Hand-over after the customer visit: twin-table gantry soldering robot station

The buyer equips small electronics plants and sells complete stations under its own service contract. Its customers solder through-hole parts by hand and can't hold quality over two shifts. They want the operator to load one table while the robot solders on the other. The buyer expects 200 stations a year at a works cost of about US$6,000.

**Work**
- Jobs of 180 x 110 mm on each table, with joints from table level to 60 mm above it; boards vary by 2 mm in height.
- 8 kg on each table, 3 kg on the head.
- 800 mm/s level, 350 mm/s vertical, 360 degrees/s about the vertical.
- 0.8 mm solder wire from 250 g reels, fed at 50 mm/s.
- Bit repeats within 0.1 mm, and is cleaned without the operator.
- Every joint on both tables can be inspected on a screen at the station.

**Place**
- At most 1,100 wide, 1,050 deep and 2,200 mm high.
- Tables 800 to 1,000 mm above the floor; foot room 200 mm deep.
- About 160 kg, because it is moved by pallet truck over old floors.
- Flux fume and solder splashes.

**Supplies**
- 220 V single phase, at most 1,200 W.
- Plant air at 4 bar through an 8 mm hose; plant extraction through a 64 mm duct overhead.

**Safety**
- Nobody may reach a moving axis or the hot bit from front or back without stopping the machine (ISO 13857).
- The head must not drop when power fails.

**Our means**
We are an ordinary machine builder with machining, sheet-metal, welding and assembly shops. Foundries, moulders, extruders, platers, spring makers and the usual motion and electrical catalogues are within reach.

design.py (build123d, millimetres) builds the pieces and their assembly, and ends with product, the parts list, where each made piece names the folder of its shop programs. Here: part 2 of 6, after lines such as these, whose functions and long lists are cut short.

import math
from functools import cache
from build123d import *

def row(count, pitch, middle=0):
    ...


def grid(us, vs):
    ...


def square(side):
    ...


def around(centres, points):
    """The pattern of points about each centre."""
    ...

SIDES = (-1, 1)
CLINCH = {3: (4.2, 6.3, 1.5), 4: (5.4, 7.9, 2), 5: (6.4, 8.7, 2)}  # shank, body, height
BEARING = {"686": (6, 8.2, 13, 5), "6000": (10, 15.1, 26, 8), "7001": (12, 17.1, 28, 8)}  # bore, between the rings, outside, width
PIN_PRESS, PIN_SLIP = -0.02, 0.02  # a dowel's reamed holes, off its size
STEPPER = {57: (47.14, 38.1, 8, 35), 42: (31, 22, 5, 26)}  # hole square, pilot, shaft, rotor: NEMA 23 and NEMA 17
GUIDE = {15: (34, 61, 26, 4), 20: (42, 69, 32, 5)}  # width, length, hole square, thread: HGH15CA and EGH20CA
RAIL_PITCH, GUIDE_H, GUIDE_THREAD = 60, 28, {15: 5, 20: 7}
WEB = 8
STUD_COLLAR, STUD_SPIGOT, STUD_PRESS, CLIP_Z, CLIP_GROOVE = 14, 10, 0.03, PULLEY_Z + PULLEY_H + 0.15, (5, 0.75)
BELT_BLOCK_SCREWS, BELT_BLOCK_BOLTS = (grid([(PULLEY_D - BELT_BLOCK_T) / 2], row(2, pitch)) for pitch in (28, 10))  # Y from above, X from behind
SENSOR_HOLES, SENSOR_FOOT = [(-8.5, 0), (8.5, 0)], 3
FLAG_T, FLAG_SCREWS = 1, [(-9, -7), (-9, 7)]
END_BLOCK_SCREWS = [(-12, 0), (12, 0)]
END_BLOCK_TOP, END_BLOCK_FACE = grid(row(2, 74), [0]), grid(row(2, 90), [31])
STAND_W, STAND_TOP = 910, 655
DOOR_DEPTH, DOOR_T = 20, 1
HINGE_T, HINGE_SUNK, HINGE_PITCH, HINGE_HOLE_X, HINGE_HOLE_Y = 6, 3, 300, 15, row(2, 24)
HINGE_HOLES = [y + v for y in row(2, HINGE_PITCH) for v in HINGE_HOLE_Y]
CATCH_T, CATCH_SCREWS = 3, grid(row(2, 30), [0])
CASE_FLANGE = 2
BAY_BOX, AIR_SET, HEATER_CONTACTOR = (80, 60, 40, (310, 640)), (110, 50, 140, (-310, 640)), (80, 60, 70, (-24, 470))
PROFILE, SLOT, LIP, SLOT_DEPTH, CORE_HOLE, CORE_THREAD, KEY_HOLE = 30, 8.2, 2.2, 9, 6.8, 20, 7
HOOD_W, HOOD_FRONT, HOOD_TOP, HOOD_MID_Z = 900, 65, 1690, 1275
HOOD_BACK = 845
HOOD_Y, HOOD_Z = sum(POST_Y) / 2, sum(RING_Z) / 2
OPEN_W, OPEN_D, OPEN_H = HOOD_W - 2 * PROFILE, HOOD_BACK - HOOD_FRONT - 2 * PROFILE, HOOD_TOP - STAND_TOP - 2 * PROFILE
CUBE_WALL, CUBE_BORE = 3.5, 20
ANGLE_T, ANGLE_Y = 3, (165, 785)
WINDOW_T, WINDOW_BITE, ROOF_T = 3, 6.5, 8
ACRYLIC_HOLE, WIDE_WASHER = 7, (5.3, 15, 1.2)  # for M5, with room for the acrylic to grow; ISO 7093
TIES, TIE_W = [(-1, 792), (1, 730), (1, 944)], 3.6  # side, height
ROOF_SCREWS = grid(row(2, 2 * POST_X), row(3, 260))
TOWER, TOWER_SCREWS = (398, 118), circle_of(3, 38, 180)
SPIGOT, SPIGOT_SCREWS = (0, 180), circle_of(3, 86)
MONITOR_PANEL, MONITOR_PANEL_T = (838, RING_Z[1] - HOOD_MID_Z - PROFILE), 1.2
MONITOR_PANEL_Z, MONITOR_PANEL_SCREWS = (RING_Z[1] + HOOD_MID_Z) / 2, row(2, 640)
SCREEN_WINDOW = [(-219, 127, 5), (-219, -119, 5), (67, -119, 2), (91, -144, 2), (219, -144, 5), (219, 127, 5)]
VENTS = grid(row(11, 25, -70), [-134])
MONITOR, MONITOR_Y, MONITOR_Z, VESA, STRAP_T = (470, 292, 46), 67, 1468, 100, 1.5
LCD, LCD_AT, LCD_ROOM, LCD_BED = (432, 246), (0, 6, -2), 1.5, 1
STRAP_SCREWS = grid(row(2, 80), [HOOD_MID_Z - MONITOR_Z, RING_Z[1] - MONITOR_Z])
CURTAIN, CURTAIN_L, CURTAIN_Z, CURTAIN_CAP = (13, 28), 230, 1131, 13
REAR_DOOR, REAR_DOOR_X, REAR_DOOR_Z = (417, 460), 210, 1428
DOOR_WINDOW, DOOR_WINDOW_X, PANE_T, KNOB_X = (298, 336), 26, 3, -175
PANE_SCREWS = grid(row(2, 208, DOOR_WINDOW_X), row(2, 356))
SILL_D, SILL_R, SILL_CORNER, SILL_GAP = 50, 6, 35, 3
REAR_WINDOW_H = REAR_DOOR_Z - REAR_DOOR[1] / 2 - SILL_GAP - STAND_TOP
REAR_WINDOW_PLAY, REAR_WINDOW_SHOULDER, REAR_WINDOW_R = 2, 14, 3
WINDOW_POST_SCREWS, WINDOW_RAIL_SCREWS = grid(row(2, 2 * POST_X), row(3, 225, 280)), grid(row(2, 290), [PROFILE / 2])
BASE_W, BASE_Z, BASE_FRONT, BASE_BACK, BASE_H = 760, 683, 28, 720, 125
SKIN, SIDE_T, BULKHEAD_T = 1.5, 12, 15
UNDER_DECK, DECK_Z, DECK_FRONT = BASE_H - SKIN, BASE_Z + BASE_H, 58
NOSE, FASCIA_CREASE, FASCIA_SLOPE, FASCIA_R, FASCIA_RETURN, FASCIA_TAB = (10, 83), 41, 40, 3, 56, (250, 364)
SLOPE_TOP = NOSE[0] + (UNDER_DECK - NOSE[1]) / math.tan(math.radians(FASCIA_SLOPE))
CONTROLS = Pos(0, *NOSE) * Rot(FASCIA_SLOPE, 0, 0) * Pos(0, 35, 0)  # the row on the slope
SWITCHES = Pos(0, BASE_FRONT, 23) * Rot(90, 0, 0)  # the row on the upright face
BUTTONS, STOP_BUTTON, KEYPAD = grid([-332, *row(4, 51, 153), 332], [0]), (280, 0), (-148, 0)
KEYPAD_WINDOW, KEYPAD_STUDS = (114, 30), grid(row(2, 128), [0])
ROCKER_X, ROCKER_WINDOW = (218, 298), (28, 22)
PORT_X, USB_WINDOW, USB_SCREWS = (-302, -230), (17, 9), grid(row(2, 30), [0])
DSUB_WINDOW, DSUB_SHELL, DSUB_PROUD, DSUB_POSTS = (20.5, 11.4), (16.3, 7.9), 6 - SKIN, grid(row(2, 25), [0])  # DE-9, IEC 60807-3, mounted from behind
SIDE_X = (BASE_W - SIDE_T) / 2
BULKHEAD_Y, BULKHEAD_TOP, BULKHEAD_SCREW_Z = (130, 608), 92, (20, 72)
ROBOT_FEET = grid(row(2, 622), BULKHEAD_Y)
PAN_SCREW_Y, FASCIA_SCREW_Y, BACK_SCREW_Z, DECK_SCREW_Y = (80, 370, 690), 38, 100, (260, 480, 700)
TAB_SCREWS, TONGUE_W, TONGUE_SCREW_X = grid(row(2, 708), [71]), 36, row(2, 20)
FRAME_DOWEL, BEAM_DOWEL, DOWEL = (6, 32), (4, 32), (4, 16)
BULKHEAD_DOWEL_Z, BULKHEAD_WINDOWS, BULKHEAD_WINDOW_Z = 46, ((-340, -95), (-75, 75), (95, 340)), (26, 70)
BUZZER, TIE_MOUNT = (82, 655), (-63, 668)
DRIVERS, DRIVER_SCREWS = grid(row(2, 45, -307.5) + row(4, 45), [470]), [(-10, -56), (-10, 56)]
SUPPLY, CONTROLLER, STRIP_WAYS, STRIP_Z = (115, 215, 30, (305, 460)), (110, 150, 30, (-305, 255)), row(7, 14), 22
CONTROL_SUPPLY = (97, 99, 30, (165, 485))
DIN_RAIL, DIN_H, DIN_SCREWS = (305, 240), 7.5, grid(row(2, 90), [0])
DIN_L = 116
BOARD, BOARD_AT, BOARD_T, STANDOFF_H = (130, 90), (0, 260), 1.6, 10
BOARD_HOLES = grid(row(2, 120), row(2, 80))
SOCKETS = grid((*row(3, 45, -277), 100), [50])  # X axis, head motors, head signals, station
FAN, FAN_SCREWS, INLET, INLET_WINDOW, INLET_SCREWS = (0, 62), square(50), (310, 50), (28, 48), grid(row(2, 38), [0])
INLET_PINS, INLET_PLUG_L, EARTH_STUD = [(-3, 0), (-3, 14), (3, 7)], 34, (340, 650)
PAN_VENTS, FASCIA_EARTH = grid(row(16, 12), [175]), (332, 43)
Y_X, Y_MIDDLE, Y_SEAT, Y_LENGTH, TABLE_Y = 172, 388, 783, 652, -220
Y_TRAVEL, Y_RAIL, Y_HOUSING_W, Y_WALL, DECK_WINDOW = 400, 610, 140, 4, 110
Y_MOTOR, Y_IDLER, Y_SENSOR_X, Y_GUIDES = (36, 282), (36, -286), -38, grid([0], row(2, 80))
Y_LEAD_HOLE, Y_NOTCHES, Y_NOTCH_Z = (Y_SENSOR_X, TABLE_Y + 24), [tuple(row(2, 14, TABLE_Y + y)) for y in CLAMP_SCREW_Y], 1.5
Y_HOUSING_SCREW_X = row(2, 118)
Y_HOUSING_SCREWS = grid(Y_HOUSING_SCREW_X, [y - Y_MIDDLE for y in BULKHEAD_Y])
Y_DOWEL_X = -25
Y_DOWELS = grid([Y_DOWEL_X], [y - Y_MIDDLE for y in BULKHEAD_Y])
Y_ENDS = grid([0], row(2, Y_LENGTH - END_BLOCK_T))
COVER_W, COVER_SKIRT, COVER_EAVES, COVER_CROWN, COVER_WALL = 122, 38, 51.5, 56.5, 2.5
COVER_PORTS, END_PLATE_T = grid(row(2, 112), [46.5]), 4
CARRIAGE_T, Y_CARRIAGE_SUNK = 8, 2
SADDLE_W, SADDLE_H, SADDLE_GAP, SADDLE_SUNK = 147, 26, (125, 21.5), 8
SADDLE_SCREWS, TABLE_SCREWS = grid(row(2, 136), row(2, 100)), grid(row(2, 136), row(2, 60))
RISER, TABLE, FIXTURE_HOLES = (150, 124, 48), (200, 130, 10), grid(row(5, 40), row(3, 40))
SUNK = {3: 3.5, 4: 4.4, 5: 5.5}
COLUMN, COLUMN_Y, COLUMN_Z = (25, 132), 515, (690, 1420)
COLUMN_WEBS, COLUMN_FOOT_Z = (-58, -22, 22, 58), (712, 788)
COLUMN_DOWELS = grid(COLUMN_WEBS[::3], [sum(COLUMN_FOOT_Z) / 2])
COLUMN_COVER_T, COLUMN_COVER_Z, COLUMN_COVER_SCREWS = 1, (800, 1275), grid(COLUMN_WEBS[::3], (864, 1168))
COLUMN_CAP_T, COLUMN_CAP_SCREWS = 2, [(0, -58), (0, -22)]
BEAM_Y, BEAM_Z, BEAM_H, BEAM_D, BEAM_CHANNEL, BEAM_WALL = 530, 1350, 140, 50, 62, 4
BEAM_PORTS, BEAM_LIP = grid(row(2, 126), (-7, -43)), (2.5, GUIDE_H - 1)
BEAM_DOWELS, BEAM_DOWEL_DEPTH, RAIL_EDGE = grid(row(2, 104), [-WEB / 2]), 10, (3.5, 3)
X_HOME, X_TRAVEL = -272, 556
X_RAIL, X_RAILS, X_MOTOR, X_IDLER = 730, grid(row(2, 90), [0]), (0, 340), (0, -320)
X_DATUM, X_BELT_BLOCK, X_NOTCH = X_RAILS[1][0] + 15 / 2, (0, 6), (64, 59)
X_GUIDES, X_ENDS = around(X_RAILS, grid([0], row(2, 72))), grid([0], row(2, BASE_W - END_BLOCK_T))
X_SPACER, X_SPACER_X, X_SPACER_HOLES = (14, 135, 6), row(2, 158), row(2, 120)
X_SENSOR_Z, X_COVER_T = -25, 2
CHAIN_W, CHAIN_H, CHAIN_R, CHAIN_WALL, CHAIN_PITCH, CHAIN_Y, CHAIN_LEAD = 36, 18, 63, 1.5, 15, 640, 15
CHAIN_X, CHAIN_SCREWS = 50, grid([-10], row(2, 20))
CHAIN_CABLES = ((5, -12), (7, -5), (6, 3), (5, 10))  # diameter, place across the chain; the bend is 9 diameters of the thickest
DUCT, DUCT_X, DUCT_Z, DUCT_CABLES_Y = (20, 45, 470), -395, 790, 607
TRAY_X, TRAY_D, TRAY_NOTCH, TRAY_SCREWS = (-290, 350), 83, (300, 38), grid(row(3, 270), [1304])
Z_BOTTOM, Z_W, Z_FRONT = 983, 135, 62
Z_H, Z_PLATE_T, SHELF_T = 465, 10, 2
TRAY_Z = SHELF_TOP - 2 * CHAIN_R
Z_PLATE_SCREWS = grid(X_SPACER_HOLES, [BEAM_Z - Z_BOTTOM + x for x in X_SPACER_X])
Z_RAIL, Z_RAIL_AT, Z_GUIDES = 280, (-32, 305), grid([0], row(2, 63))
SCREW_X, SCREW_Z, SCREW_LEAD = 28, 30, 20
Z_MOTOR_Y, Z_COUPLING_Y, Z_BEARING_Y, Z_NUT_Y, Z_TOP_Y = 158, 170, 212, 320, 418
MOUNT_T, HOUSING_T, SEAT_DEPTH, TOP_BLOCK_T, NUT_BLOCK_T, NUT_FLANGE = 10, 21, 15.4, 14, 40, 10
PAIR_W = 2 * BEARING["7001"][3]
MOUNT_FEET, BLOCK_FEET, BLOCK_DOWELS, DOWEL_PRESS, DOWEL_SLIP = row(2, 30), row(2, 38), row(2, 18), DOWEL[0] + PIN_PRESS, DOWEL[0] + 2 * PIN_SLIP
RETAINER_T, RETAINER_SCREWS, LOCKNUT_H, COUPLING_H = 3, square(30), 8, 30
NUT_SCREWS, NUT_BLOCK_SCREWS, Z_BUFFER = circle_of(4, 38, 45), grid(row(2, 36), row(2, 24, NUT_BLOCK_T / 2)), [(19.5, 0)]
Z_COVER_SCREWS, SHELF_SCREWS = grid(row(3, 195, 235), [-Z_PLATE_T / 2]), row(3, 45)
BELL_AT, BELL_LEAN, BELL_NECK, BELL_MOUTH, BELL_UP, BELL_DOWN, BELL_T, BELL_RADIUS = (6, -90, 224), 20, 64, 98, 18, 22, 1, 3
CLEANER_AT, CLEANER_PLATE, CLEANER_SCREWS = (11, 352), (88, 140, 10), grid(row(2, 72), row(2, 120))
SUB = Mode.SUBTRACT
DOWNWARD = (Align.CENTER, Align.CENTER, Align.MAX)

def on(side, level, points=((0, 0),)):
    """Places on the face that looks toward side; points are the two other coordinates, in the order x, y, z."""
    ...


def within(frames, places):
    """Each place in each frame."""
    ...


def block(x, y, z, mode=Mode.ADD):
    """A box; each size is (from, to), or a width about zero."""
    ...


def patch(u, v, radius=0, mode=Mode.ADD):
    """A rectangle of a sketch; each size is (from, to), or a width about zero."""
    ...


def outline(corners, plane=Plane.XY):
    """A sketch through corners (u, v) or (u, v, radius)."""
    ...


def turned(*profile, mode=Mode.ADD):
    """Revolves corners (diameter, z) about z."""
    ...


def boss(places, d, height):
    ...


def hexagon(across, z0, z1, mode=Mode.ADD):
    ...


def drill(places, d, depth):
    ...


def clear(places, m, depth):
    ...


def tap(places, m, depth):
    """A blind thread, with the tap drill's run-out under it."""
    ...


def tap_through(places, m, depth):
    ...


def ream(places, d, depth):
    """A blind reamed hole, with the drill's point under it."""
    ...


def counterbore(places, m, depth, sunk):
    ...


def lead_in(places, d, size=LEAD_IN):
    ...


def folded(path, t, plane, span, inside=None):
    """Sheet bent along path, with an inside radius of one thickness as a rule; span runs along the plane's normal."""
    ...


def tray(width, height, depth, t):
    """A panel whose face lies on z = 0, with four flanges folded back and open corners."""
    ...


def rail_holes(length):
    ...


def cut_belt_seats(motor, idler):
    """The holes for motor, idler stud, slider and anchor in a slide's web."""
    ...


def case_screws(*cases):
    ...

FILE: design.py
def make_hinge_leaf(side):
    """The pin lies along y; side 1 is the frame's leaf, -1 the door's."""
    axis = on("+y", -22, [(0, HINGE_T)])
    with BuildPart() as leaf:
        block((side * 5.3, side * 22), 44, (0, HINGE_T))
        for y0, y1 in ((-22, -10.1), (10.1, 22)) if side > 0 else ((-10, 10),):
            boss(on("+y", y0, [(0, HINGE_T)]), 10, y1 - y0)
            block((0, side * 6), (y0, y1), (2, HINGE_T))
        boss(axis, 5, 44) if side > 0 else drill(on("+y", 22, [(0, HINGE_T)]), 5.1, 44)
        counterbore(on("+z", HINGE_T, grid([side * HINGE_HOLE_X], HINGE_HOLE_Y)), 5, HINGE_T, HINGE_SUNK)
    return leaf.part


def make_catch(reach):
    """A magnet, or a door switch, that hangs from the front of a rail and reaches back to the door"""
    with BuildPart() as catch:
        block(44, (-38, 8), (0, CATCH_T))
        block(30, (-38, -24), (-reach, 0))
        clear(on("+z", CATCH_T, CATCH_SCREWS), 5, CATCH_T)
    return catch.part


# ======== Hood


def profile_section():
    half = PROFILE / 2
    groove = [(SLOT / 2, half), (SLOT / 2, half - LIP), (8.25, half - LIP), (8.25, 10), (4.25, half - SLOT_DEPTH)]
    slot = outline(groove + [(-x, y) for x, y in groove[::-1]])
    with BuildSketch() as section:
        patch(PROFILE, PROFILE, 2)
        Circle(CORE_HOLE / 2, mode=SUB)
        with PolarLocations(0, 4):
            add(slot, mode=SUB)
    return section.sketch


def profile(length):
    """30 x 30 slotted profile along z, tapped M8 at both ends."""
    extrude(profile_section(), length / 2, both=True)
    drill(on("+z", length / 2) + on("-z", -length / 2), 8, CORE_THREAD)


def make_front_post():
    with BuildPart() as post:
        profile(OPEN_H)
        drill(on("+x", PROFILE / 2, [(0, HOOD_MID_Z - HOOD_Z)]), KEY_HOLE, PROFILE)  # for the key of the middle rail's screw
    return post.part


def make_rear_post():
    with BuildPart() as post:
        profile(OPEN_H)
    return post.part


def make_hood_cross_rail():
    with BuildPart() as rail:
        profile(OPEN_W)
    return rail.part


def make_hood_side_rail():
    with BuildPart() as rail:
        profile(OPEN_D)
    return rail.part


def make_corner_cube():
    """Open toward +x, +y and +z."""
    faces = [place for side in ("+x", "+y", "+z") for place in on(side, PROFILE / 2)]
    with BuildPart() as cube:
        Box(PROFILE, PROFILE, PROFILE)
        chamfer(cube.edges(), 0.6)
        block(*[PROFILE - 2 * CUBE_WALL] * 3, SUB)
        drill(faces, CUBE_BORE, CUBE_WALL)
        clear(faces, 8, PROFILE)
    return cube.part


def make_cube_cap():
    with BuildPart() as cap:
        turned((0, 0.4), (CUBE_BORE + 1, 0.4), (CUBE_BORE + 1, 0), (CUBE_BORE, 0), (CUBE_BORE, -3), (CUBE_BORE - 2, -3), (CUBE_BORE - 2, -1), (0, -1))
    return cap.part


def make_slot_cover(length):
    """In the slot that looks toward -y."""
    half = [(5.5, -0.5), (5.5, 0), (SLOT / 2, 0), (SLOT / 2, LIP), (4.8, LIP), (3.8, 4), (3, 4), (3, 0.5)]
    with BuildPart() as cover:
        extrude(outline([(x, y - PROFILE / 2) for x, y in half + [(-x, y) for x, y in half[::-1]]]), length / 2, both=True)
    return cover.part


def make_gasket(length):
    """A rubber channel along z round a pane's edge, open toward -y."""
    with BuildPart() as gasket:
        block(SLOT, (0, SLOT_DEPTH), length)
        block(WINDOW_T, (0, WINDOW_BITE), length, SUB)
    return gasket.part


def make_side_window():
    with BuildPart() as window:
        with BuildSketch(Plane.YZ):
            patch(OPEN_D + 2 * WINDOW_BITE, OPEN_H - 4)
            patch(OPEN_D - 4, OPEN_H + 2 * WINDOW_BITE)
            with Locations(*[(-OPEN_D / 2 - WINDOW_BITE, z - HOOD_Z) for _, z in TIES]):
                SlotOverall(22, 6, mode=SUB)  # the cable ties pass here
        extrude(amount=WINDOW_T / 2, both=True)
    return window.part


def make_rear_window():
    """A clear fixed guard under the rear doors; y = 0 lies on the posts, and the top edge is bent in between them as a stiff sill"""
    inner, outer, r = OPEN_W / 2 - REAR_WINDOW_PLAY, HOOD_W / 2, REAR_WINDOW_R
    low, high = PROFILE + REAR_WINDOW_PLAY, REAR_WINDOW_H - REAR_WINDOW_SHOULDER
    half = [(inner, 0), (inner, low, r), (outer, low, r), (outer, high, r), (inner, high, r), (inner, REAR_WINDOW_H - SILL_R - WINDOW_T)]
    with BuildPart() as window:
        folded([(WINDOW_T, 0), (WINDOW_T, REAR_WINDOW_H), (WINDOW_T - SILL_D, REAR_WINDOW_H)], WINDOW_T, Plane.YZ, 2 * inner, SILL_R)
        chamfer(window.edges().filter_by(Axis.Z).group_by(Axis.Y)[0], SILL_CORNER)  # the door switches' lead passes here
        extrude(outline(half + [(-x, *rest) for x, *rest in half[::-1]], Plane.XZ), -WINDOW_T)  # laps over the posts, clear of the corner cubes
        drill(on("+y", WINDOW_T, WINDOW_POST_SCREWS + WINDOW_RAIL_SCREWS), ACRYLIC_HOLE, WINDOW_T)
    return window.part


@cache
def make_hammer_nut():
    """z = 0 is the profile's face; the slot runs along y."""
    with BuildPart() as nut:
        turned((5, -0.7), (7.6, -0.7), (7.6, -LIP), (15, -LIP), (15, -4.6), (11.5, -6.5), (5, -6.5))
        block(16, 7.8, 16, Mode.INTERSECT)
    return nut.part


def make_hood_angle():
    with BuildPart() as angle:
        extrude(outline([(0, 0), (-26, 0), (-26, ANGLE_T), (-ANGLE_T, 26), (0, 26)], Plane.XZ), 10, both=True)
        block((-26, -ANGLE_T), 15, (ANGLE_T, 26), SUB)
        clear(on("-z", 0, [(-PROFILE / 2, 0)]) + on("+x", 0, [(0, PROFILE / 2)]), 6, ANGLE_T)
    return angle.part


def make_roof():
    with BuildPart() as roof:
        with BuildSketch():
            patch(HOOD_W, HOOD_BACK - HOOD_FRONT, 2)
        extrude(amount=ROOF_T)
        drill(on("+z", ROOF_T, ROOF_SCREWS), ACRYLIC_HOLE, ROOF_T)
        with Locations((0, -HOOD_Y)):
            drill(on("+z", ROOF_T, [SPIGOT]), BELL_NECK + 2, ROOF_T)
            drill(on("+z", ROOF_T, [TOWER]), 10, ROOF_T)
            clear(on("+z", ROOF_T, around([TOWER], TOWER_SCREWS) + around([SPIGOT], SPIGOT_SCREWS)), 4, ROOF_T)
    return roof.part


def make_monitor_panel():
    with BuildPart() as panel:
        tray(*MONITOR_PANEL, 26, MONITOR_PANEL_T)
        extrude(outline(SCREEN_WINDOW), -MONITOR_PANEL_T, mode=SUB)
        with BuildSketch():
            with Locations(*VENTS):
                SlotOverall(20, 5, rotation=-45)
        extrude(amount=-MONITOR_PANEL_T, mode=SUB)
        clear(on("+y", MONITOR_PANEL[1] / 2, grid(MONITOR_PANEL_SCREWS, [-PROFILE / 2])), 5, MONITOR_PANEL[1])
    return panel.part


def make_monitor():
    width, height, depth = MONITOR
    with BuildPart() as monitor:
        with BuildSketch():
            patch(width, height, 6)
        extrude(amount=-18)
        with BuildSketch():
            patch(320, 200, 20)
        extrude(amount=-depth)
        with Locations(LCD_AT):
            block(*(size + 2 * LCD_ROOM for size in LCD), (-LCD_BED, 5), SUB)
        drill(on("+z", 0, grid(row(5, 21, 157), [-128])), 3, 1)  # keys
        tap_through(on("-z", -depth, square(VESA)), 4, 10)  # VESA 100
    return monitor.part


def make_screen():
    with BuildPart() as screen:
        block(*LCD, (0, 1.5))
    return screen.part


def make_screen_bed():
    with BuildPart() as bed:
        block(*LCD, (-LCD_BED, 0))
        block(*(size - 20 for size in LCD), (-LCD_BED, 0), SUB)
    return bed.part


def make_monitor_strap():
    """From the middle rail to the top rail, behind the monitor"""
    foot = MONITOR_Y + MONITOR[2] - HOOD_FRONT - PROFILE
    low, high = STRAP_SCREWS[0][1], STRAP_SCREWS[1][1]
    with BuildPart() as strap:
        folded([(high + 11, foot), (high - 22, foot), (high - 22, 0), (low + 22, 0), (low + 22, foot), (low - 11, foot)], STRAP_T, Plane.YZ, 124)
        clear(on("+z", 0, square(VESA)), 4, STRAP_T)
        clear(on("+z", foot, STRAP_SCREWS), 6, STRAP_T)
    return strap.part


def make_curtain_bar():
    """Its back lies on z = 0; the beams leave along z."""
    with BuildPart() as bar:
        block(CURTAIN_L, CURTAIN[1], (0, CURTAIN[0]))
        chamfer(bar.edges().filter_by(Axis.X).group_by(Axis.Z)[-1], 2)
        block(CURTAIN_L, 10, (CURTAIN[0] - 1, CURTAIN[0]), SUB)
        drill(on("+z", CURTAIN[0], grid(row(12, 20), [0])), 6, 2)
    return bar.part


def make_curtain_cap():
    with BuildPart() as cap:
        block(CURTAIN_CAP, CURTAIN[1], (0, CURTAIN[0]))
        counterbore(on("+z", CURTAIN[0]), 5, CURTAIN[0], CURTAIN[0] - 3)
    return cap.part


def make_cable_tie(u, v, radius):
    """A loop round the spans u and v, with its head on the side of -y."""
    with BuildPart() as tie:
        with BuildSketch():
            patch(*((low - 1, high + 1) for low, high in (u, v)), radius + 1)
            patch(u, v, radius, SUB)
        extrude(amount=TIE_W / 2, both=True)
        block((u[1] - 8, u[1] - 2), (v[0] - 5, v[0]), TIE_W + 2)
    return tie.part


def make_rear_door():
    """Hinged at +x; turned over, it is the other door."""
    with BuildPart() as door:
        tray(*REAR_DOOR, DOOR_DEPTH, DOOR_T)
        with BuildSketch():
            with Locations((DOOR_WINDOW_X, 0)):
                patch(*DOOR_WINDOW, 24)
        extrude(amount=-DOOR_T, mode=SUB)
        drill(on("+z", 0, PANE_SCREWS + [(KNOB_X, 0)]), CLINCH[4][0], DOOR_T)
        drill(on("+z", 0, grid([OPEN_W / 2 - REAR_DOOR_X - HINGE_HOLE_X], HINGE_HOLES)), CLINCH[5][0], DOOR_T)
    return door.part


def make_door_pane():
    with BuildPart() as pane:
        with BuildSketch():
            with Locations((DOOR_WINDOW_X, 0)):
                patch(DOOR_WINDOW[0] + 16, DOOR_WINDOW[1] + 40, 10)
        extrude(amount=PANE_T)
        clear(on("+z", PANE_T, PANE_SCREWS), 5, PANE_T)
    return pane.part


def make_knob():
    with BuildPart() as knob:
        turned((0, -6), (4, -6), (4, 0), (12, 0), (12, 12), (25, 15), (25, 23, 3), (0, 23))
    return knob.part


def make_tower_foot():
    """The folding foot of the signal tower."""
    with BuildPart() as foot:
        turned((0, 0), (48, 0), (48, 3), (28, 3), (27, 20), (18, 26), (18, 56), (24, 58), (24, 80), (0, 80))
        with Locations(Pos(0, 0, 43) * Rot(0, 0, 55) * Rot(0, 90, 0)):
            Cylinder(16, 26)
            drill(on("+z", 13) + on("-z", -13), 8, 3)
        clear(on("+z", 3, TOWER_SCREWS), 4, 3)
    return foot.part


def make_tower_body():
    with BuildPart() as body:
        turned((0, 0), (46, 0, 3), (50, 43), (0, 43))
    return body.part


def make_tower_lens():
    with BuildPart() as lens:
        with BuildSketch():
            Circle(24.5)
            Circle(22, mode=SUB)
            with PolarLocations(25, 24):
                Circle(1, mode=SUB)
        extrude(amount=39)
    return lens.part


def make_tower_cap():
    with BuildPart() as cap:
        turned((0, 0), (50, 0), (50, 14, 3), (0, 14))
    return cap.part


def make_spigot():
    """Takes the plant's extraction above the roof"""
    with BuildPart() as spigot:
        turned((BELL_NECK - 2, -ROOF_T - 25), (BELL_NECK, -ROOF_T - 25), (BELL_NECK, 0), (100, 0), (100, 3), (BELL_NECK, 3), (BELL_NECK, 20), (BELL_NECK - 2, 20))
        clear(on("+z", 3, SPIGOT_SCREWS), 4, 3)
    return spigot.part


# ======== Robot base


SIDE_DOWELS = grid(BULKHEAD_Y, [BULKHEAD_DOWEL_Z]) + around([(COLUMN_Y, -BASE_Z)], COLUMN_DOWELS)


def make_base_side():
    front, back, inset = BASE_FRONT + SKIN + 0.3, BASE_BACK - SKIN, 2.5
    nose = [(SLOPE_TOP + inset, UNDER_DECK), (NOSE[0] + inset, NOSE[1], 4), (front, FASCIA_CREASE, 8)]
    with BuildPart() as side:
        extrude(outline([(front, SKIN, 4), (back, SKIN, 3), (back, UNDER_DECK), *nose], Plane.YZ), SIDE_T / 2, both=True)
        clear(on("+x", SIDE_T / 2, grid(BULKHEAD_Y, BULKHEAD_SCREW_Z)), 6, SIDE_T)
        tap_through(on("+x", SIDE_T / 2, around([(COLUMN_Y, -BASE_Z)], grid(COLUMN_WEBS, COLUMN_FOOT_Z))), 6, SIDE_T)
        drill(on("+x", SIDE_T / 2, SIDE_DOWELS), FRAME_DOWEL[0] + PIN_PRESS, SIDE_T)
        tap(on("-z", SKIN, grid([0], (FASCIA_SCREW_Y, *PAN_SCREW_Y))) + on("+z", UNDER_DECK, grid([0], DECK_SCREW_Y)) + on("+y", back, [(0, BACK_SCREW_Z)]), 4, 10)
    return side.part


def make_bulkhead():
    """Stands on the feet, and carries the Y slides and the middle of the deck"""
    half = BASE_W / 2 - SIDE_T
    ends, dowel, slides = grid([0], BULKHEAD_SCREW_Z), [(0, BULKHEAD_DOWEL_Z)], grid(row(2, 2 * Y_X), [0])
    right = [(half, SKIN), (half, BULKHEAD_TOP), (TONGUE_W / 2, BULKHEAD_TOP, 8), (TONGUE_W / 2, UNDER_DECK)]
    with BuildPart() as bulkhead:
        extrude(outline(right + [(-x, *rest) for x, *rest in right[::-1]], Plane.XZ), BULKHEAD_T / 2, both=True)
        with BuildSketch(Plane.XZ):
            for span in BULKHEAD_WINDOWS:
                patch(span, BULKHEAD_WINDOW_Z, 12)
        extrude(amount=BULKHEAD_T / 2, both=True, mode=SUB)
        tap(on("+z", UNDER_DECK, grid(TONGUE_SCREW_X, [0])), 4, 10)
        tap(on("+x", half, ends) + on("-x", -half, ends), 6, 15)
        tap(on("+z", BULKHEAD_TOP, around(slides, grid(Y_HOUSING_SCREW_X, [0]))), 5, 12)
        drill(on("+x", half, dowel) + on("-x", -half, dowel), FRAME_DOWEL[0] + PIN_SLIP, half - BULKHEAD_WINDOWS[2][1])
        drill(on("+z", BULKHEAD_TOP, around(slides, [(Y_DOWEL_X, 0)])), DOWEL[0] + PIN_SLIP, BULKHEAD_TOP - BULKHEAD_WINDOW_Z[1])
        tap(on("-z", SKIN, [(x, 0) for x, _ in ROBOT_FEET[::2]]), 8, 15)
    return bulkhead.part


def d_shape(width, height, z=0):
    """The outline of a D-sub shell, whose flanks lean 10 degrees."""
    narrow = width / 2 - height * math.tan(math.radians(10))
    return outline([(side * x, y, 2.5) for side, x, y in ((-1, width / 2, height / 2), (-1, narrow, -height / 2), (1, narrow, -height / 2), (1, width / 2, height / 2))], Plane.XY.offset(z))


def make_fascia():
    inner, outer = FASCIA_TAB
    pendant_window = extrude(d_shape(*DSUB_WINDOW), -SKIN)
    with BuildPart() as fascia:
        folded([(80, UNDER_DECK), (SLOPE_TOP, UNDER_DECK), NOSE, (BASE_FRONT, FASCIA_CREASE), (BASE_FRONT, 0), (FASCIA_RETURN, 0)], SKIN, Plane.YZ, BASE_W, FASCIA_R)
        with Locations(Pos(0, SLOPE_TOP, UNDER_DECK) * Rot(FASCIA_SLOPE, 0, 0)):
            for span in ((-BASE_W, -outer), (-inner, inner), (outer, BASE_W)):  # only two tabs reach under the deck
                block(span, (-2.2, 30), (-25, 5), SUB)
        drill(on("+z", UNDER_DECK, TAB_SCREWS) + on("-z", 0, [FASCIA_EARTH]), CLINCH[4][0], SKIN)
        clear(on("-z", 0, grid(row(2, 2 * SIDE_X), [FASCIA_SCREW_Y])), 4, SKIN)
        with Locations(CONTROLS):
            drill(on("+z", 0, BUTTONS), 19.3, SKIN)
            drill(on("+z", 0, [STOP_BUTTON]), 22.3, SKIN)
            with Locations(KEYPAD):
                block(*KEYPAD_WINDOW, (-SKIN, 0), SUB)
                clear(on("+z", 0, KEYPAD_STUDS), 4, SKIN)
        with Locations(*within(SWITCHES, on("+z", 0, grid(ROCKER_X, [0])))):
            block(*ROCKER_WINDOW, (-SKIN, 0), SUB)
        with Locations(SWITCHES * Pos(PORT_X[0], 0)):
            add(pendant_window, mode=SUB)
            drill(on("+z", 0, DSUB_POSTS), 3.2, SKIN)
        with Locations(SWITCHES * Pos(PORT_X[1], 0)):
            block(*USB_WINDOW, (-SKIN, 0), SUB)
            clear(on("+z", 0, USB_SCREWS), 3, SKIN)
    return fascia.part


def end_screws(*cases):
    return [point for _, depth, _, at in cases for point in around([at], grid([0], row(2, depth + 32)))]


PAN_NUTS = around(DRIVERS, DRIVER_SCREWS) + end_screws(SUPPLY, CONTROL_SUPPLY, CONTROLLER)


def make_base_pan():
    """Floor and back wall"""
    with BuildPart() as pan:
        folded([(FASCIA_RETURN + 0.5, 0), (BASE_BACK, 0), (BASE_BACK, UNDER_DECK - 0.5)], SKIN, Plane.YZ, BASE_W)
        clear(on("-z", 0, grid(row(2, 2 * SIDE_X), PAN_SCREW_Y)), 4, SKIN)
        clear(on("-z", 0, ROBOT_FEET), 8, SKIN)
        drill(on("-z", 0, PAN_NUTS + around([DIN_RAIL], DIN_SCREWS) + [EARTH_STUD]), CLINCH[4][0], SKIN)
        drill(on("-z", 0, around([BOARD_AT], BOARD_HOLES)), 4.2, SKIN)
        with BuildSketch():
            with Locations(*PAN_VENTS):
                SlotOverall(50, 5, rotation=90)
        extrude(amount=SKIN, mode=SUB)
        with BuildSketch(Plane.XZ.offset(-BASE_BACK)):
            with Locations(INLET):
                patch(*INLET_WINDOW)
            with Locations(*around([FAN], grid(row(5, 8), [0]))):
                SlotOverall(46, 5, rotation=90)
        extrude(amount=SKIN, mode=SUB)
        drill(on("+y", BASE_BACK, SOCKETS), 22.3, SKIN)
        clear(on("+y", BASE_BACK, around([FAN], FAN_SCREWS)), 4, SKIN)
        drill(on("+y", BASE_BACK, grid(row(2, 2 * SIDE_X), [BACK_SCREW_Z])), 5.2, SKIN)
        clear(on("+y", BASE_BACK, around([INLET], INLET_SCREWS)), 3, SKIN)
    return pan.part


DECK_SCREWS, SIDE_DECK_SCREWS = grid(TONGUE_SCREW_X, BULKHEAD_Y[1:]), grid(row(2, 2 * SIDE_X), DECK_SCREW_Y) + TAB_SCREWS


def deck_strip(span, screws):
    """The deck is three strips, whose edges lie under the Y covers; each slides out over its lane of the electrics"""
    with BuildSketch() as sketch:
        patch(span, (DECK_FRONT, BASE_BACK), 1)
    extrude(sketch.sketch, -SKIN)
    drill(on("+z", 0, screws), 5.2, SKIN)


def make_side_deck():
    """Slides out to the rear; turned over, it is the left one."""
    with BuildPart() as deck:
        deck_strip((Y_X + DECK_WINDOW / 2, BASE_W / 2), [(x, y) for x, y in SIDE_DECK_SCREWS if x > 0])
    return deck.part


def make_deck():
    """Slides out to the front, with the tip cleaner on it."""
    with BuildPart() as deck:
        deck_strip(2 * Y_X - DECK_WINDOW, DECK_SCREWS)
        drill(on("+z", 0, around([CLEANER_AT], CLEANER_SCREWS)), CLINCH[4][0], SKIN)
        drill(on("+z", 0, [BUZZER]), 22.3, SKIN)
    return deck.part


def make_robot_foot():
    """Its rubber sole is drawn in one with it"""
    height = BASE_Z - STAND_TOP
    with BuildPart() as foot:
        turned((0, -height), (43, -height, 1), (43, 8 - height), (24, 16 - height), (24, 0), (8, 0), (8, 14), (0, 14))
    return foot.part


def make_push_button():
    with BuildPart() as button:
        turned((0, -26), (16, -26), (16, -14), (19, -14), (19, 0), (22, 0), (22, 1), (19, 2), (16, 2), (16, 1), (15, 1), (15, 2.4, 0.5), (0, 2.4))
    return button.part


def make_start_button():
    """With a lamp ring in its face."""
    with BuildPart() as button:
        add(make_push_button())
        turned((11, 2), (13, 2), (13, 3), (11, 3), mode=SUB)
    return button.part

def make_stop_button():
    with BuildPart() as button:
        turned((0, -38), (21, -38), (21, -12), (22, -12), (22, 2), (26, 2), (26, 9), (18, 9), (18, 16), (30, 16), (30, 27, 3), (0, 29))
    return button.part


def make_stop_collar():
    """A yellow guard that rises at both sides of the mushroom."""
    with BuildPart() as collar:
        turned((22.3, 0), (52, 0), (52, 2), (41, 4), (38, 22), (34, 22), (34, 2), (22.3, 2))
        block(22, (-30, 0), (9, 22), SUB)
    return collar.part


KEYS = grid(row(3, 11.5, -32), [-9]) + grid((2, 44), (10, 0)) + grid((16, 30), [5]) + grid((14, 32), [-10])
DISPLAY = ((-49, -15), (0, 13))


def make_keypad():
    with BuildPart() as keypad:
        with BuildSketch():
            patch(140, 42, 2)
        extrude(amount=1.2)
        with BuildSketch(Plane.XY.offset(1.2)):
            patch((-53, -11), 34, 3)
            patch((-8, 54), 34, 3)
        extrude(amount=-0.4, mode=SUB)
        with BuildSketch(Plane.XY.offset(1.2)):  # the seam round the foil
            patch(114, 38, 2)
            patch(113, 37, 1.5, SUB)
        extrude(amount=-0.3, mode=SUB)
        boss(on("+z", 0.8, [(48, -11)]), 3, 0.6)  # pilot lamp
        block(KEYPAD_WINDOW[0] - 1, KEYPAD_WINDOW[1] - 1, (-12, 0))
        boss(on("-z", 0, KEYPAD_STUDS), 4, 8)
    return keypad.part


def make_key():
    with BuildPart() as key:
        with BuildSketch():
            patch(9, 6.5, 2)
        extrude(amount=0.8)
    return key.part


def make_display():
    with BuildPart() as display:
        block(*DISPLAY, (0, 0.6))
        with Locations(*grid(row(3, 11, sum(DISPLAY[0]) / 2), row(2, 5, sum(DISPLAY[1]) / 2))):
            block(4, 3, (0.3, 0.6), SUB)
    return display.part


def make_rocker_frame():
    width, height = (size - 0.2 for size in ROCKER_WINDOW)
    with BuildPart() as frame:
        block(31, 25, (0, 2))
        block(width, height, (-22, 0))
        for side in SIDES:  # spring barbs
            extrude(outline([(side * width / 2, -SKIN), (side * (width / 2 + 0.6), -SKIN), (side * width / 2, -7)], Plane.XZ), 4, both=True)
            block((side * (width / 2 - 2), side * (width / 2 - 1)), height, (-14, 0), SUB)
        block(22, 18, (0, 2), SUB)
    return frame.part


def make_rocker():
    with BuildPart() as rocker:
        extrude(outline([(-11, 0), (11, 0), (11, 6), (0, 3.5), (-11, 3)], Plane.XZ), 9, both=True)
    return rocker.part


def make_usb_socket():
    """USB-A, set in from behind and screwed on from the front."""
    with BuildPart() as port:
        block(37, 13, (-SKIN - 6, -SKIN))
        block(USB_WINDOW[0] - 0.6, USB_WINDOW[1] - 0.6, (-18, 1.5))
        block(12.6, 5.2, (-6.5, 1.5), SUB)
        block(11, 2.5, (-6.5, 1))
        tap_through(on("+z", -SKIN, USB_SCREWS), 3, 6)
    return port.part


def make_pendant_socket():
    """DE-9, IEC 60807-3"""
    with BuildPart() as port:
        block(30.8, 12.5, (-SKIN - 6, -SKIN))
        block(17, 9, (-18, -SKIN))
        extrude(d_shape(*DSUB_SHELL, -SKIN), SKIN + DSUB_PROUD)
        drill(on("+z", DSUB_PROUD, grid(row(5, 2.77), [1.42]) + grid(row(4, 2.77), [-1.42])), 1.1, 5)
        tap_through(on("+z", -SKIN, DSUB_POSTS), 3, 6)
    return port.part


def make_jack_post():
    """Holds the D-sub socket, and takes the screw of its plug."""
    with BuildPart() as post:
        hexagon(4.7, 0, DSUB_PROUD)
        boss(on("-z", 0), 3, 6)
        tap_through(on("+z", DSUB_PROUD), 3, 3.5)
    return post.part


def make_buzzer():
    with BuildPart() as buzzer:
        turned((0, -20), (22, -20), (22, 0), (26, 0), (26, 26, 3), (5, 26), (5, 22), (0, 22))
    return buzzer.part


def make_tie_mount():
    with BuildPart() as mount:
        block(20, 20, (0, 2))
        block(10, 5, (2, 11))
        drill(on("+y", 2.5, [(0, 6.5)]), 5.5, 5)
    return mount.part


# ======== Electrics


def case(width, depth, height):
    """A case with a screw flange at each end."""
    block(width, depth, (0, height))
    block(width + 30, min(depth, 60), (0, CASE_FLANGE))
    clear(on("+z", CASE_FLANGE, case_screws((width, depth, height, (0, 0)))), 4, CASE_FLANGE)


def make_case(size, sockets=0, ribs=0):
    """Keyed sockets stand on both long sides; ribs cool the lid."""
    width, depth, height, _ = size
    with BuildPart() as part:
        case(width, depth, height)
        if sockets:
            with Locations(*grid(row(sockets, 22), [0])):
                block(18, depth + 12, (10, 22))
        if ribs:
            with Locations(*grid(row(ribs, (width - 20) / ribs), [0])):
                block(5, depth - 16, (height - 4, height), SUB)
    return part.part


def make_long_case(size):
    """A ribbed case with a terminal strip and a screw foot at each end."""
    width, depth, height, _ = size
    with BuildPart() as part:
        block(width, depth, (0, height))
        block(60, depth + 46, (0, CASE_FLANGE))
        block(width - 10, depth + 12, (STRIP_Z - 6, STRIP_Z + 6))
        with Locations(*grid(row(9, 11), [0])):
            block(5, depth - 16, (height - 4, height), SUB)
        clear(on("+z", CASE_FLANGE, end_screws((width, depth, height, (0, 0)))), 4, CASE_FLANGE)
    return part.part


def make_air_set():
    """Filter regulator with gauge, and the solenoid valve, on one bracket."""
    width, depth, height, _ = AIR_SET
    with BuildPart() as part:
        case(width, depth, CASE_FLANGE)
        block(width, (-depth / 2, 3 - depth / 2), (0, 100))
        block((-45, -5), (3 - depth / 2, 18), (70, 100))
        boss(on("+z", 20, [(-25, -2)]), 32, height - 20)
        boss(on("-x", -45, [(-2, 85)]), 28, 10)
        block((-5, 45), (3 - depth / 2, 5), (74, 96))
    return part.part


def make_driver():
    with BuildPart() as driver:
        block(34, 100, (0, 76))
        block(34, 122, (0, CASE_FLANGE))
        with Locations(*[(0, 0, z) for z in row(7, 10, 40)]):
            block((-17, -9), 100, 6, SUB)
        block((2, 14), (-60, 60), (32, 52))  # power and motor plugs
        block((2, 14), (-60, 0), (56, 72))  # signal plug
        clear(on("+z", CASE_FLANGE, DRIVER_SCREWS), 4, CASE_FLANGE)
    return driver.part


def make_din_rail():
    """EN 60715, 35 x 7.5"""
    with BuildPart() as rail:
        block(DIN_L, 27, (0, DIN_H))
        block(DIN_L, 35, (DIN_H - 1, DIN_H))
        block(DIN_L, 25, (1, DIN_H), SUB)
        clear(on("+z", 1, DIN_SCREWS), 4, 1)
    return rail.part


def terminals_of(size):
    """The four tiers of a clip-on unit's terminals, from the front, each from the left."""
    width, depth, height, _ = size
    low, high = (depth / 2 - 7, 0.6 * height), (depth / 2 - 22, height)
    return [[(x, side * y, z) for x in row(int(width // 7), 7)] for side, (y, z) in ((-1, low), (-1, high), (1, high), (1, low))]


def make_din_unit(size):
    """A relay, contactor or terminal row that clips on the rail; z = 0 is the rail's top."""
    width, depth, height, _ = size
    with BuildPart() as unit:
        block(width, depth, (0, 0.6 * height))
        block(width, depth - 30, (0, height))
        for side in SIDES:
            extrude(outline([(side * y, z) for y, z in ((17.5, 0), (17.5, -1), (16.9, -1), (17.8, -4), (18.7, -4), (18.7, 0))], Plane.YZ), width / 2, both=True)
            block(width, (side * 16.5, side * 17.5), (0, 10), SUB)
            block(width, (side * 18.7, side * 19.7), (0, 10), SUB)
        drill([Pos(*spot) for tier in terminals_of(size) for spot in tier], 4.5, 4)
    return unit.part


def make_io_board():
    """Drawn without its parts and plugs"""
    with BuildPart() as board:
        with BuildSketch():
            patch(*BOARD)
        extrude(amount=BOARD_T)
        drill(on("+z", BOARD_T, BOARD_HOLES), 3.2, BOARD_T)
    return board.part


def make_fan():
    with BuildPart() as fan:
        with BuildSketch():
            patch(60, 60, 4)
            Circle(28.5, mode=SUB)
            Circle(13)
        extrude(amount=-20)
        with PolarLocations(20.5, 7):
            with Locations((0, 0, -10)):
                Box(17, 15, 1, rotation=(40, 0, 0))
        tap_through(on("+z", 0, FAN_SCREWS), 4, 20)
    return fan.part


def make_inlet():
    """IEC 60320 C14, with fuse and filter."""
    with BuildPart() as inlet:
        block(46, 52, (-SKIN - 6, -SKIN))
        block(INLET_WINDOW[0] - 0.6, INLET_WINDOW[1] - 0.6, (-40, 2))
        block(20, (-6, 20), (-14, 2), SUB)
        boss(on("+z", -14, INLET_PINS), 3, 12)
        tap_through(on("+z", -SKIN, INLET_SCREWS), 3, 6)
    return inlet.part


def make_inlet_plug():
    """IEC 60320 C13"""
    with BuildPart() as plug:
        block(20, (-6, 20), (-14, 16))
        boss(on("+z", 16, [(0, 7)]), 10, INLET_PLUG_L - 16)
        drill(on("-z", -14, INLET_PINS), 3, 13)
    return plug.part


def make_mains_plug():
    """GB 1002, 10 A; the cord enters at z = 0."""
    with BuildPart() as plug:
        boss(on("+z", 0), 12, 20)
        with BuildSketch(Plane.XY.offset(20)):
            patch(34, 22, 6)
        extrude(amount=24)
        for x, y, lean in ((0, -5, 0), (-7, 5, 30), (7, 5, -30)):
            with Locations(Pos(x, y) * Rot(0, 0, lean)):
                block(1.5, 6.4, (44, 62))
    return plug.part


def make_junction_box():
    with BuildPart() as box:
        add(make_case(BAY_BOX, 3))
        boss(on("+z", BAY_BOX[2]), 20, 4)
    return box.part


def make_duct():
    width, depth, length = DUCT
    with BuildPart() as duct:
        with BuildSketch():
            patch(width, (0, depth), 1)
            patch(width - 2, (1, depth - 1), mode=SUB)
        extrude(amount=length)
    return duct.part


def make_round_socket():
    """A keyed multipole socket with its plug."""
    with BuildPart() as socket:
        turned((0, -14), (22, -14), (22, 0), (28, 0), (28, 12), (20, 14), (16, 26), (0, 26))
    return socket.part


def make_gland(bore):
    with BuildPart() as gland:
        turned((0, -10), (22, -10), (22, 0), (24, 0), (24, 16), (16, 22), (0, 22))
        hexagon(26, 0, 4)
        drill(on("+z", 22), bore, 32)
    return gland.part


ELBOW_MOUTH = Pos(0, 0, 8) * Rot(-60, 0, 0) * Pos(0, 0, 24)


def make_elbow_plug():
    with BuildPart() as plug:
        turned((0, -7), (19, -7), (19, 0), (22, 0), (22, 3), (18, 3), (18, 14, 6), (0, 14))
        with Locations(ELBOW_MOUTH):
            Cylinder(8.2, 22, align=DOWNWARD)
    return plug.part


# ======== Y slides


def y_housing_section():
    with BuildSketch(Plane.XZ) as section:
        patch(Y_HOUSING_W, (-WEB, DECK_Z - SKIN - Y_SEAT))
        patch(Y_HOUSING_W - 2 * Y_WALL, (0, 40), 1, SUB)
    return section.sketch


def make_y_housing():
    """Hangs under the deck"""
    with BuildPart() as housing:
        extrude(y_housing_section(), Y_LENGTH / 2, both=True)
        tap_through(on("+z", 0, rail_holes(Y_RAIL)), 5, WEB)
        cut_belt_seats(Y_MOTOR, Y_IDLER)
        clear(on("+z", 0, Y_HOUSING_SCREWS), 5, WEB)
        drill(on("+z", 0, Y_DOWELS), DOWEL_PRESS, WEB)
        clear(on("+z", 0, around(Y_ENDS, END_BLOCK_SCREWS)), 4, WEB)
        tap_through(on("+z", 0, around([(Y_SENSOR_X, TABLE_Y)], SENSOR_HOLES)), 3, WEB)
        drill(on("+z", 0, [Y_LEAD_HOLE]), 14, WEB)
        for notch in Y_NOTCHES:  # for the driver of the belt clamp's screws
            block((0, Y_HOUSING_W), notch, (Y_NOTCH_Z, GUIDE_H), SUB)
    return housing.part


def arch(half, bottom, eaves, crown):
    with BuildSketch(Plane.XZ) as sketch:
        with BuildLine():
            Polyline((-half, eaves), (-half, bottom), (half, bottom), (half, eaves))
            ThreePointArc((half, eaves), (0, crown), (-half, eaves))
        make_face()
    return sketch.sketch


def make_y_cover():
    half = COVER_W / 2
    with BuildPart() as cover:
        extrude(arch(half, COVER_SKIRT, COVER_EAVES, COVER_CROWN), Y_LENGTH / 2, both=True)
        extrude(arch(half - COVER_WALL, COVER_SKIRT, COVER_EAVES - COVER_WALL, COVER_CROWN - COVER_WALL), Y_LENGTH / 2, both=True, mode=SUB)
        with Locations(*[(x, 0, z) for x, z in COVER_PORTS]):
            block(9, Y_LENGTH, 9)
        drill(on("+y", Y_LENGTH / 2, COVER_PORTS), 3.3, Y_LENGTH)
        drill(on("+y", Y_LENGTH / 2, COVER_PORTS) + on("-y", -Y_LENGTH / 2, COVER_PORTS), 4, 10)
    return cover.part


def make_y_end_plate():
    half, deck = COVER_W / 2, DECK_Z - Y_SEAT + 1
    with BuildPart() as plate:
        extrude(arch(half, deck, COVER_EAVES, COVER_CROWN), END_PLATE_T / 2, both=True)
        for side in SIDES:
            extrude(outline([(side * half, deck), (side * half, 43), (side * (half - 2), 40), (side * (half - 2), deck)], Plane.XZ), END_PLATE_T, both=True, mode=SUB)
        block(DECK_WINDOW - 2, END_PLATE_T, (DECK_Z - SKIN - Y_SEAT, deck))  # between the deck's strips
        clear(on("+y", END_PLATE_T / 2, COVER_PORTS + END_BLOCK_FACE), 4, END_PLATE_T)
    return plate.part


def make_y_carriage():
    with BuildPart() as carriage:
        block(SADDLE_W, TABLE[1], (0, CARRIAGE_T))
        counterbore(on("+z", CARRIAGE_T, around(Y_GUIDES, square(GUIDE[20][2]))), 5, CARRIAGE_T, Y_CARRIAGE_SUNK)
        counterbore(on("+z", CARRIAGE_T, around([(Y_MOTOR[0], 0)], BELT_BLOCK_SCREWS)), 4, CARRIAGE_T, SUNK[4])
        tap_through(on("+z", CARRIAGE_T, SADDLE_SCREWS), 4, CARRIAGE_T)
        tap_through(on("+z", CARRIAGE_T, around([(Y_SENSOR_X, 0)], FLAG_SCREWS)), 3, CARRIAGE_T)
    return carriage.part


def make_saddle():
    """Bridges the cover."""
    with BuildPart() as saddle:
        with BuildSketch(Plane.XZ):
            patch(SADDLE_W, (0, SADDLE_H))
            patch(SADDLE_GAP[0], (-5, SADDLE_GAP[1]), 1, SUB)
        extrude(amount=TABLE[1] / 2, both=True)
        counterbore(on("+z", SADDLE_H, SADDLE_SCREWS), 4, SADDLE_H, SADDLE_SUNK)
        tap(on("+z", SADDLE_H, TABLE_SCREWS), 5, 15)
    return saddle.part


def make_riser():
    width, depth, height = RISER
    wall, web, half_web = 4, TABLE_SCREWS[1][1], 6.5
    with BuildPart() as riser:
        with BuildSketch(Plane.YZ):
            patch(depth, (0, height), 1)
            for span in ((wall - depth / 2, -web - half_web), (half_web - web, web - half_web), (web + half_web, depth / 2 - wall)):
                patch(span, (wall, height - wall), 2, SUB)
        extrude(amount=width / 2, both=True)
        clear(on("+z", height, TABLE_SCREWS), 5, height)
    return riser.part


def make_table():
    width, depth, t = TABLE
    with BuildPart() as table:
        block(width, depth, (-t, 0))
        chamfer(table.edges().filter_by(Axis.Z), 3)
        counterbore(on("+z", 0, TABLE_SCREWS), 5, t, SUNK[5])
        tap_through(on("+z", 0, FIXTURE_HOLES), 4, t)  # M4 on a 40 grid
    return table.part


# ======== Columns and X beam

COLUMN_HOLES = grid(COLUMN_WEBS, [z - COLUMN_Z[0] for z in COLUMN_FOOT_Z])
BEAM_HOLES, BEAM_DOWEL_HOLES = ([(BEAM_Y - z - COLUMN_Y, BEAM_Z - x - COLUMN_Z[0]) for x, z in points] for points in (BEAM_PORTS, BEAM_DOWELS))
COLUMN_H = COLUMN_Z[1] - COLUMN_Z[0]


def make_column():
    width, depth = COLUMN
    with BuildPart() as column:
        with BuildSketch():
            patch(width, depth, 1)
            for a, b in zip(COLUMN_WEBS, COLUMN_WEBS[1:]):
                patch(width - 7, (a + 8, b - 8), 3, SUB)
        extrude(amount=COLUMN_H)
        clear(on("+x", width / 2, COLUMN_HOLES + BEAM_HOLES), 6, width)
        drill(on("+x", width / 2, BEAM_DOWEL_HOLES), BEAM_DOWEL[0] + PIN_PRESS, width)
        with Locations((0, 0, -COLUMN_Z[0])):
            drill(on("+x", width / 2, COLUMN_DOWELS), FRAME_DOWEL[0] + PIN_SLIP, width)
            tap(on("+x", width / 2, COLUMN_COVER_SCREWS) + on("-x", -width / 2, COLUMN_COVER_SCREWS), 4, 9)
        tap(on("+z", COLUMN_H, COLUMN_CAP_SCREWS), 4, 10)
    return column.part


def make_column_cover():
    with BuildPart() as cover:
        with BuildSketch(Plane.YZ):
            patch(COLUMN[1], COLUMN_COVER_Z, 1)
        extrude(amount=COLUMN_COVER_T)
        clear(on("-x", 0, COLUMN_COVER_SCREWS), 5, COLUMN_COVER_T)
    return cover.part


def make_column_cap():
    with BuildPart() as cap:
        with BuildSketch():
            patch(*COLUMN, 1)
        extrude(amount=COLUMN_CAP_T)
        clear(on("+z", COLUMN_CAP_T, COLUMN_CAP_SCREWS), 4, COLUMN_CAP_T)
    return cap.part


def make_x_beam():
    """A box behind each rail; motor and idler slider lie in the channel between them"""
    inner, outer, port, back = BEAM_CHANNEL / 2 + BEAM_WALL, BEAM_H / 2 - BEAM_WALL, BEAM_H / 2 - 13, BEAM_WALL - BEAM_D
    void = [(inner, -WEB), (port, -WEB), (port, -13), (outer, -13), (outer, 13 - BEAM_D), (port, 13 - BEAM_D), (port, back), (inner, back)]
    with BuildPart() as beam:
        with BuildSketch(Plane.XZ):
            patch(BEAM_H, (-BEAM_D, BEAM_LIP[1]), 1)
            patch(BEAM_H - 2 * BEAM_LIP[0], (0, BEAM_D), 1, SUB)  # two lips keep fingers from the belt
            patch(BEAM_CHANNEL, (-BEAM_D - 5, -WEB), 1, SUB)
            patch((X_DATUM, X_DATUM + RAIL_EDGE[0]), (0, RAIL_EDGE[1]))  # the lower rail is pushed against it; the carriage then lines up the upper one
        extrude(amount=BASE_W / 2, both=True)
        for side in SIDES:
            extrude(outline([(side * x, z, 1) for x, z in void], Plane.XZ), BASE_W / 2, both=True, mode=SUB)
        drill(on("+y", BASE_W / 2, BEAM_PORTS), 5, BASE_W)
        drill(on("+y", BASE_W / 2, BEAM_PORTS) + on("-y", -BASE_W / 2, BEAM_PORTS), 6, 18)
        tap_through(on("+z", 0, around(X_RAILS, rail_holes(X_RAIL))), 4, WEB)
        cut_belt_seats(X_MOTOR, X_IDLER)
        ream(on("+y", BASE_W / 2, BEAM_DOWELS) + on("-y", -BASE_W / 2, BEAM_DOWELS), BEAM_DOWEL[0] + PIN_SLIP, BEAM_DOWEL_DEPTH + 2)
        with BuildSketch():  # through this slot the belt block is freed from behind, with the Z unit in place
            with Locations((BELT_BLOCK_BOLTS[0][0], X_HOME + X_BELT_BLOCK[1])):
                SlotOverall(25, STUD_COLLAR + 1, rotation=90)
        extrude(amount=-WEB, mode=SUB)
        clear(on("+z", 0, around(X_ENDS, END_BLOCK_SCREWS)), 4, WEB)
        tap_through(on("-x", -BEAM_H / 2, [(X_HOME, X_SENSOR_Z + u) for u, _ in SENSOR_HOLES]), 3, BEAM_WALL)
        tap_through(on("-z", -BEAM_D, [(BEAM_Z - z, x) for x, z in TRAY_SCREWS]), 4, BEAM_WALL)
    return beam.part


def make_x_cover():
    with BuildPart() as cover:
        with BuildSketch():
            patch(BEAM_H, BASE_W - 2, 2)
        extrude(amount=X_COVER_T)
        clear(on("+z", X_COVER_T, around(X_ENDS, END_BLOCK_TOP)), 5, X_COVER_T)
    return cover.part


def make_x_carriage():
    """The right buffers enter its notch"""
    with BuildPart() as carriage:
        with BuildSketch():
            patch(2 * X_SPACER_X[1] + X_SPACER[0], X_SPACER[1])
            patch(X_NOTCH[0], (X_NOTCH[1], X_SPACER[1]), 7, SUB)
        extrude(amount=CARRIAGE_T)
        counterbore(on("+z", CARRIAGE_T, around(X_GUIDES, square(GUIDE[15][2]))), 4, CARRIAGE_T, SUNK[4])
        tap_through(on("+z", CARRIAGE_T, around([X_BELT_BLOCK], BELT_BLOCK_BOLTS)), 4, CARRIAGE_T)
        clear(on("+z", CARRIAGE_T, grid(X_SPACER_X, X_SPACER_HOLES)), 5, CARRIAGE_T)
    return carriage.part


def make_x_spacer():
    """Leads the carriage round the cover; with the lower one out, the cover comes off downward"""
    with BuildPart() as spacer:
        block(*X_SPACER[:2], (0, X_SPACER[2]))
        clear(on("+z", X_SPACER[2], grid([0], X_SPACER_HOLES)), 5, X_SPACER[2])
    return spacer.part


def make_chain_tray():
    with BuildPart() as part:
        folded([(SKIN, -30), (SKIN, -SKIN), (TRAY_D, -SKIN), (TRAY_D, 12)], SKIN, Plane.YZ, TRAY_X)
        block((TRAY_NOTCH[0], TRAY_X[1]), (0, TRAY_NOTCH[1]), (-30, 0), SUB)  # for the X motor
        clear(on("-y", 0, [(x, z - TRAY_Z) for x, z in TRAY_SCREWS]), 4, SKIN)
        drill(on("+z", 0, around([(CHAIN_X, CHAIN_Y - BEAM_Y - BEAM_D)], CHAIN_SCREWS)), CLINCH[3][0], SKIN)
    return part.part


def make_cable_chain():
    """A band chain moulded in one piece: a thin strip on the inside of the bend carries the links, and each end link clamps the cables"""
    middle, inner, count = CHAIN_H / 2 + CHAIN_R, CHAIN_R - CHAIN_H / 2, int(math.pi * CHAIN_R // CHAIN_PITCH)
    lower = Pos(5, 0, CHAIN_H / 2) * Rot(0, 180, 0)
    bend = [Pos(CHAIN_LEAD, 0, middle) * Rot(0, angle, 0) * Pos(0, 0, CHAIN_R) for angle in row(count, 180 / count, 90)]
    upper = [Pos(X_HOME + 5 + k * CHAIN_PITCH, 0, middle + CHAIN_R) for k in range(int((CHAIN_LEAD - X_HOME) // CHAIN_PITCH))]
    with BuildPart() as link:
        block(11, CHAIN_W, (0.4 - CHAIN_H / 2, CHAIN_H / 2))
        block(11, CHAIN_W - 2 * CHAIN_WALL, (-CHAIN_H, CHAIN_H / 2 - CHAIN_WALL), SUB)
    with BuildPart() as end_link:
        block(11, CHAIN_W, (0.4 - CHAIN_H / 2, CHAIN_H / 2))
        for d, y in CHAIN_CABLES:
            drill(on("+x", 5.5, [(y, 0)]), d, 11)
    with BuildPart() as chain:
        with BuildSketch(Plane.XZ):
            with Locations((CHAIN_LEAD, middle)):
                Circle(inner + CHAIN_WALL)
                Circle(inner, mode=SUB)
                patch((-CHAIN_R, 0), 2 * CHAIN_R, mode=SUB)
            patch((0, CHAIN_LEAD), (CHAIN_H - CHAIN_WALL, CHAIN_H))
            patch((X_HOME - 18, CHAIN_LEAD), (2 * CHAIN_R, 2 * CHAIN_R + CHAIN_WALL))
            patch((-18, 5), (0, CHAIN_WALL))
        extrude(amount=CHAIN_W / 2, both=True)
        with Locations(*bend, *upper[1:]):
            add(link.part)
        with Locations(lower, upper[0]):
            add(end_link.part)
        clear(on("-z", 0, CHAIN_SCREWS) + on("-z", 2 * CHAIN_R, around([(X_HOME, 0)], CHAIN_SCREWS)), 3, CHAIN_WALL)
    return chain.part


# ======== Z unit

HOUSING_Y = Z_BEARING_Y + PAIR_W - SEAT_DEPTH
BEARING_BLOCKS = grid([SCREW_X], (HOUSING_Y + HOUSING_T / 2, Z_TOP_Y + TOP_BLOCK_T / 2))
Z_BLOCK_SCREWS = around(BEARING_BLOCKS, grid(BLOCK_FEET, [0])) + around([(SCREW_X, Z_MOTOR_Y + MOUNT_T / 2)], grid(MOUNT_FEET, [0]))
Z_DOWELS = around(BEARING_BLOCKS, grid(BLOCK_DOWELS, [0]))


def make_z_back_plate():
    with BuildPart() as plate:
        block(Z_W, (0, Z_H), (-Z_PLATE_T, 0))
        tap_through(on("+z", 0, around([Z_RAIL_AT], rail_holes(Z_RAIL))), 4, Z_PLATE_T)
        tap_through(on("+z", 0, Z_PLATE_SCREWS), 5, Z_PLATE_T)
        counterbore(on("-z", -Z_PLATE_T, Z_BLOCK_SCREWS), 4, Z_PLATE_T, SUNK[4])
        drill(on("+z", 0, Z_DOWELS), DOWEL_PRESS, Z_PLATE_T)
        tap(on("+x", Z_W / 2, Z_COVER_SCREWS) + on("-x", -Z_W / 2, Z_COVER_SCREWS), 3, 8)
        tap(on("+y", Z_H, grid(SHELF_SCREWS, [-Z_PLATE_T / 2])), 4, 10)
    return plate.part


def pedestal(width, top, t, feet, dowels=()):
    """A block round the screw's axis z, which stands on the back plate at y = -SCREW_Z."""
    extrude(outline([(-width / 2, -SCREW_Z), (width / 2, -SCREW_Z), (width / 2, top, 3), (-width / 2, top, 3)]), t)
    tap(on("-y", -SCREW_Z, grid(feet, [t / 2])), 4, 10)
    if dowels:
        ream(on("-y", -SCREW_Z, grid(dowels, [t / 2])), DOWEL_SLIP, 8)


def cut_bearing_seat(face, number, depth, t):
    outside = BEARING[number][2]
    drill(face, outside - 5, t)
    drill(face, outside, depth)
    lead_in(face, outside)


def make_z_motor_mount():
    with BuildPart() as mount:
        pedestal(60, 29, MOUNT_T, MOUNT_FEET)
        drill(on("-z", 0), STEPPER[57][1] + 0.1, MOUNT_T)
        lead_in(on("-z", 0), STEPPER[57][1] + 0.1)
        tap_through(on("-z", 0, square(STEPPER[57][0])), 4, MOUNT_T)
    return mount.part


def make_z_bearing_block():
    with BuildPart() as part:
        pedestal(50, 22, HOUSING_T, BLOCK_FEET, BLOCK_DOWELS)
        cut_bearing_seat(on("-z", 0), "7001", SEAT_DEPTH, HOUSING_T)
        tap(on("-z", 0, RETAINER_SCREWS), 3, 8)
        tap(on("+z", HOUSING_T, Z_BUFFER), 4, 8)
    return part.part


def make_z_top_block():
    """Its bearing floats"""
    with BuildPart() as part:
        pedestal(50, 22, TOP_BLOCK_T, BLOCK_FEET, BLOCK_DOWELS)
        cut_bearing_seat(on("-z", 0), "6000", 9, TOP_BLOCK_T)
        tap_through(on("-z", 0, Z_BUFFER), 4, TOP_BLOCK_T)
    return part.part
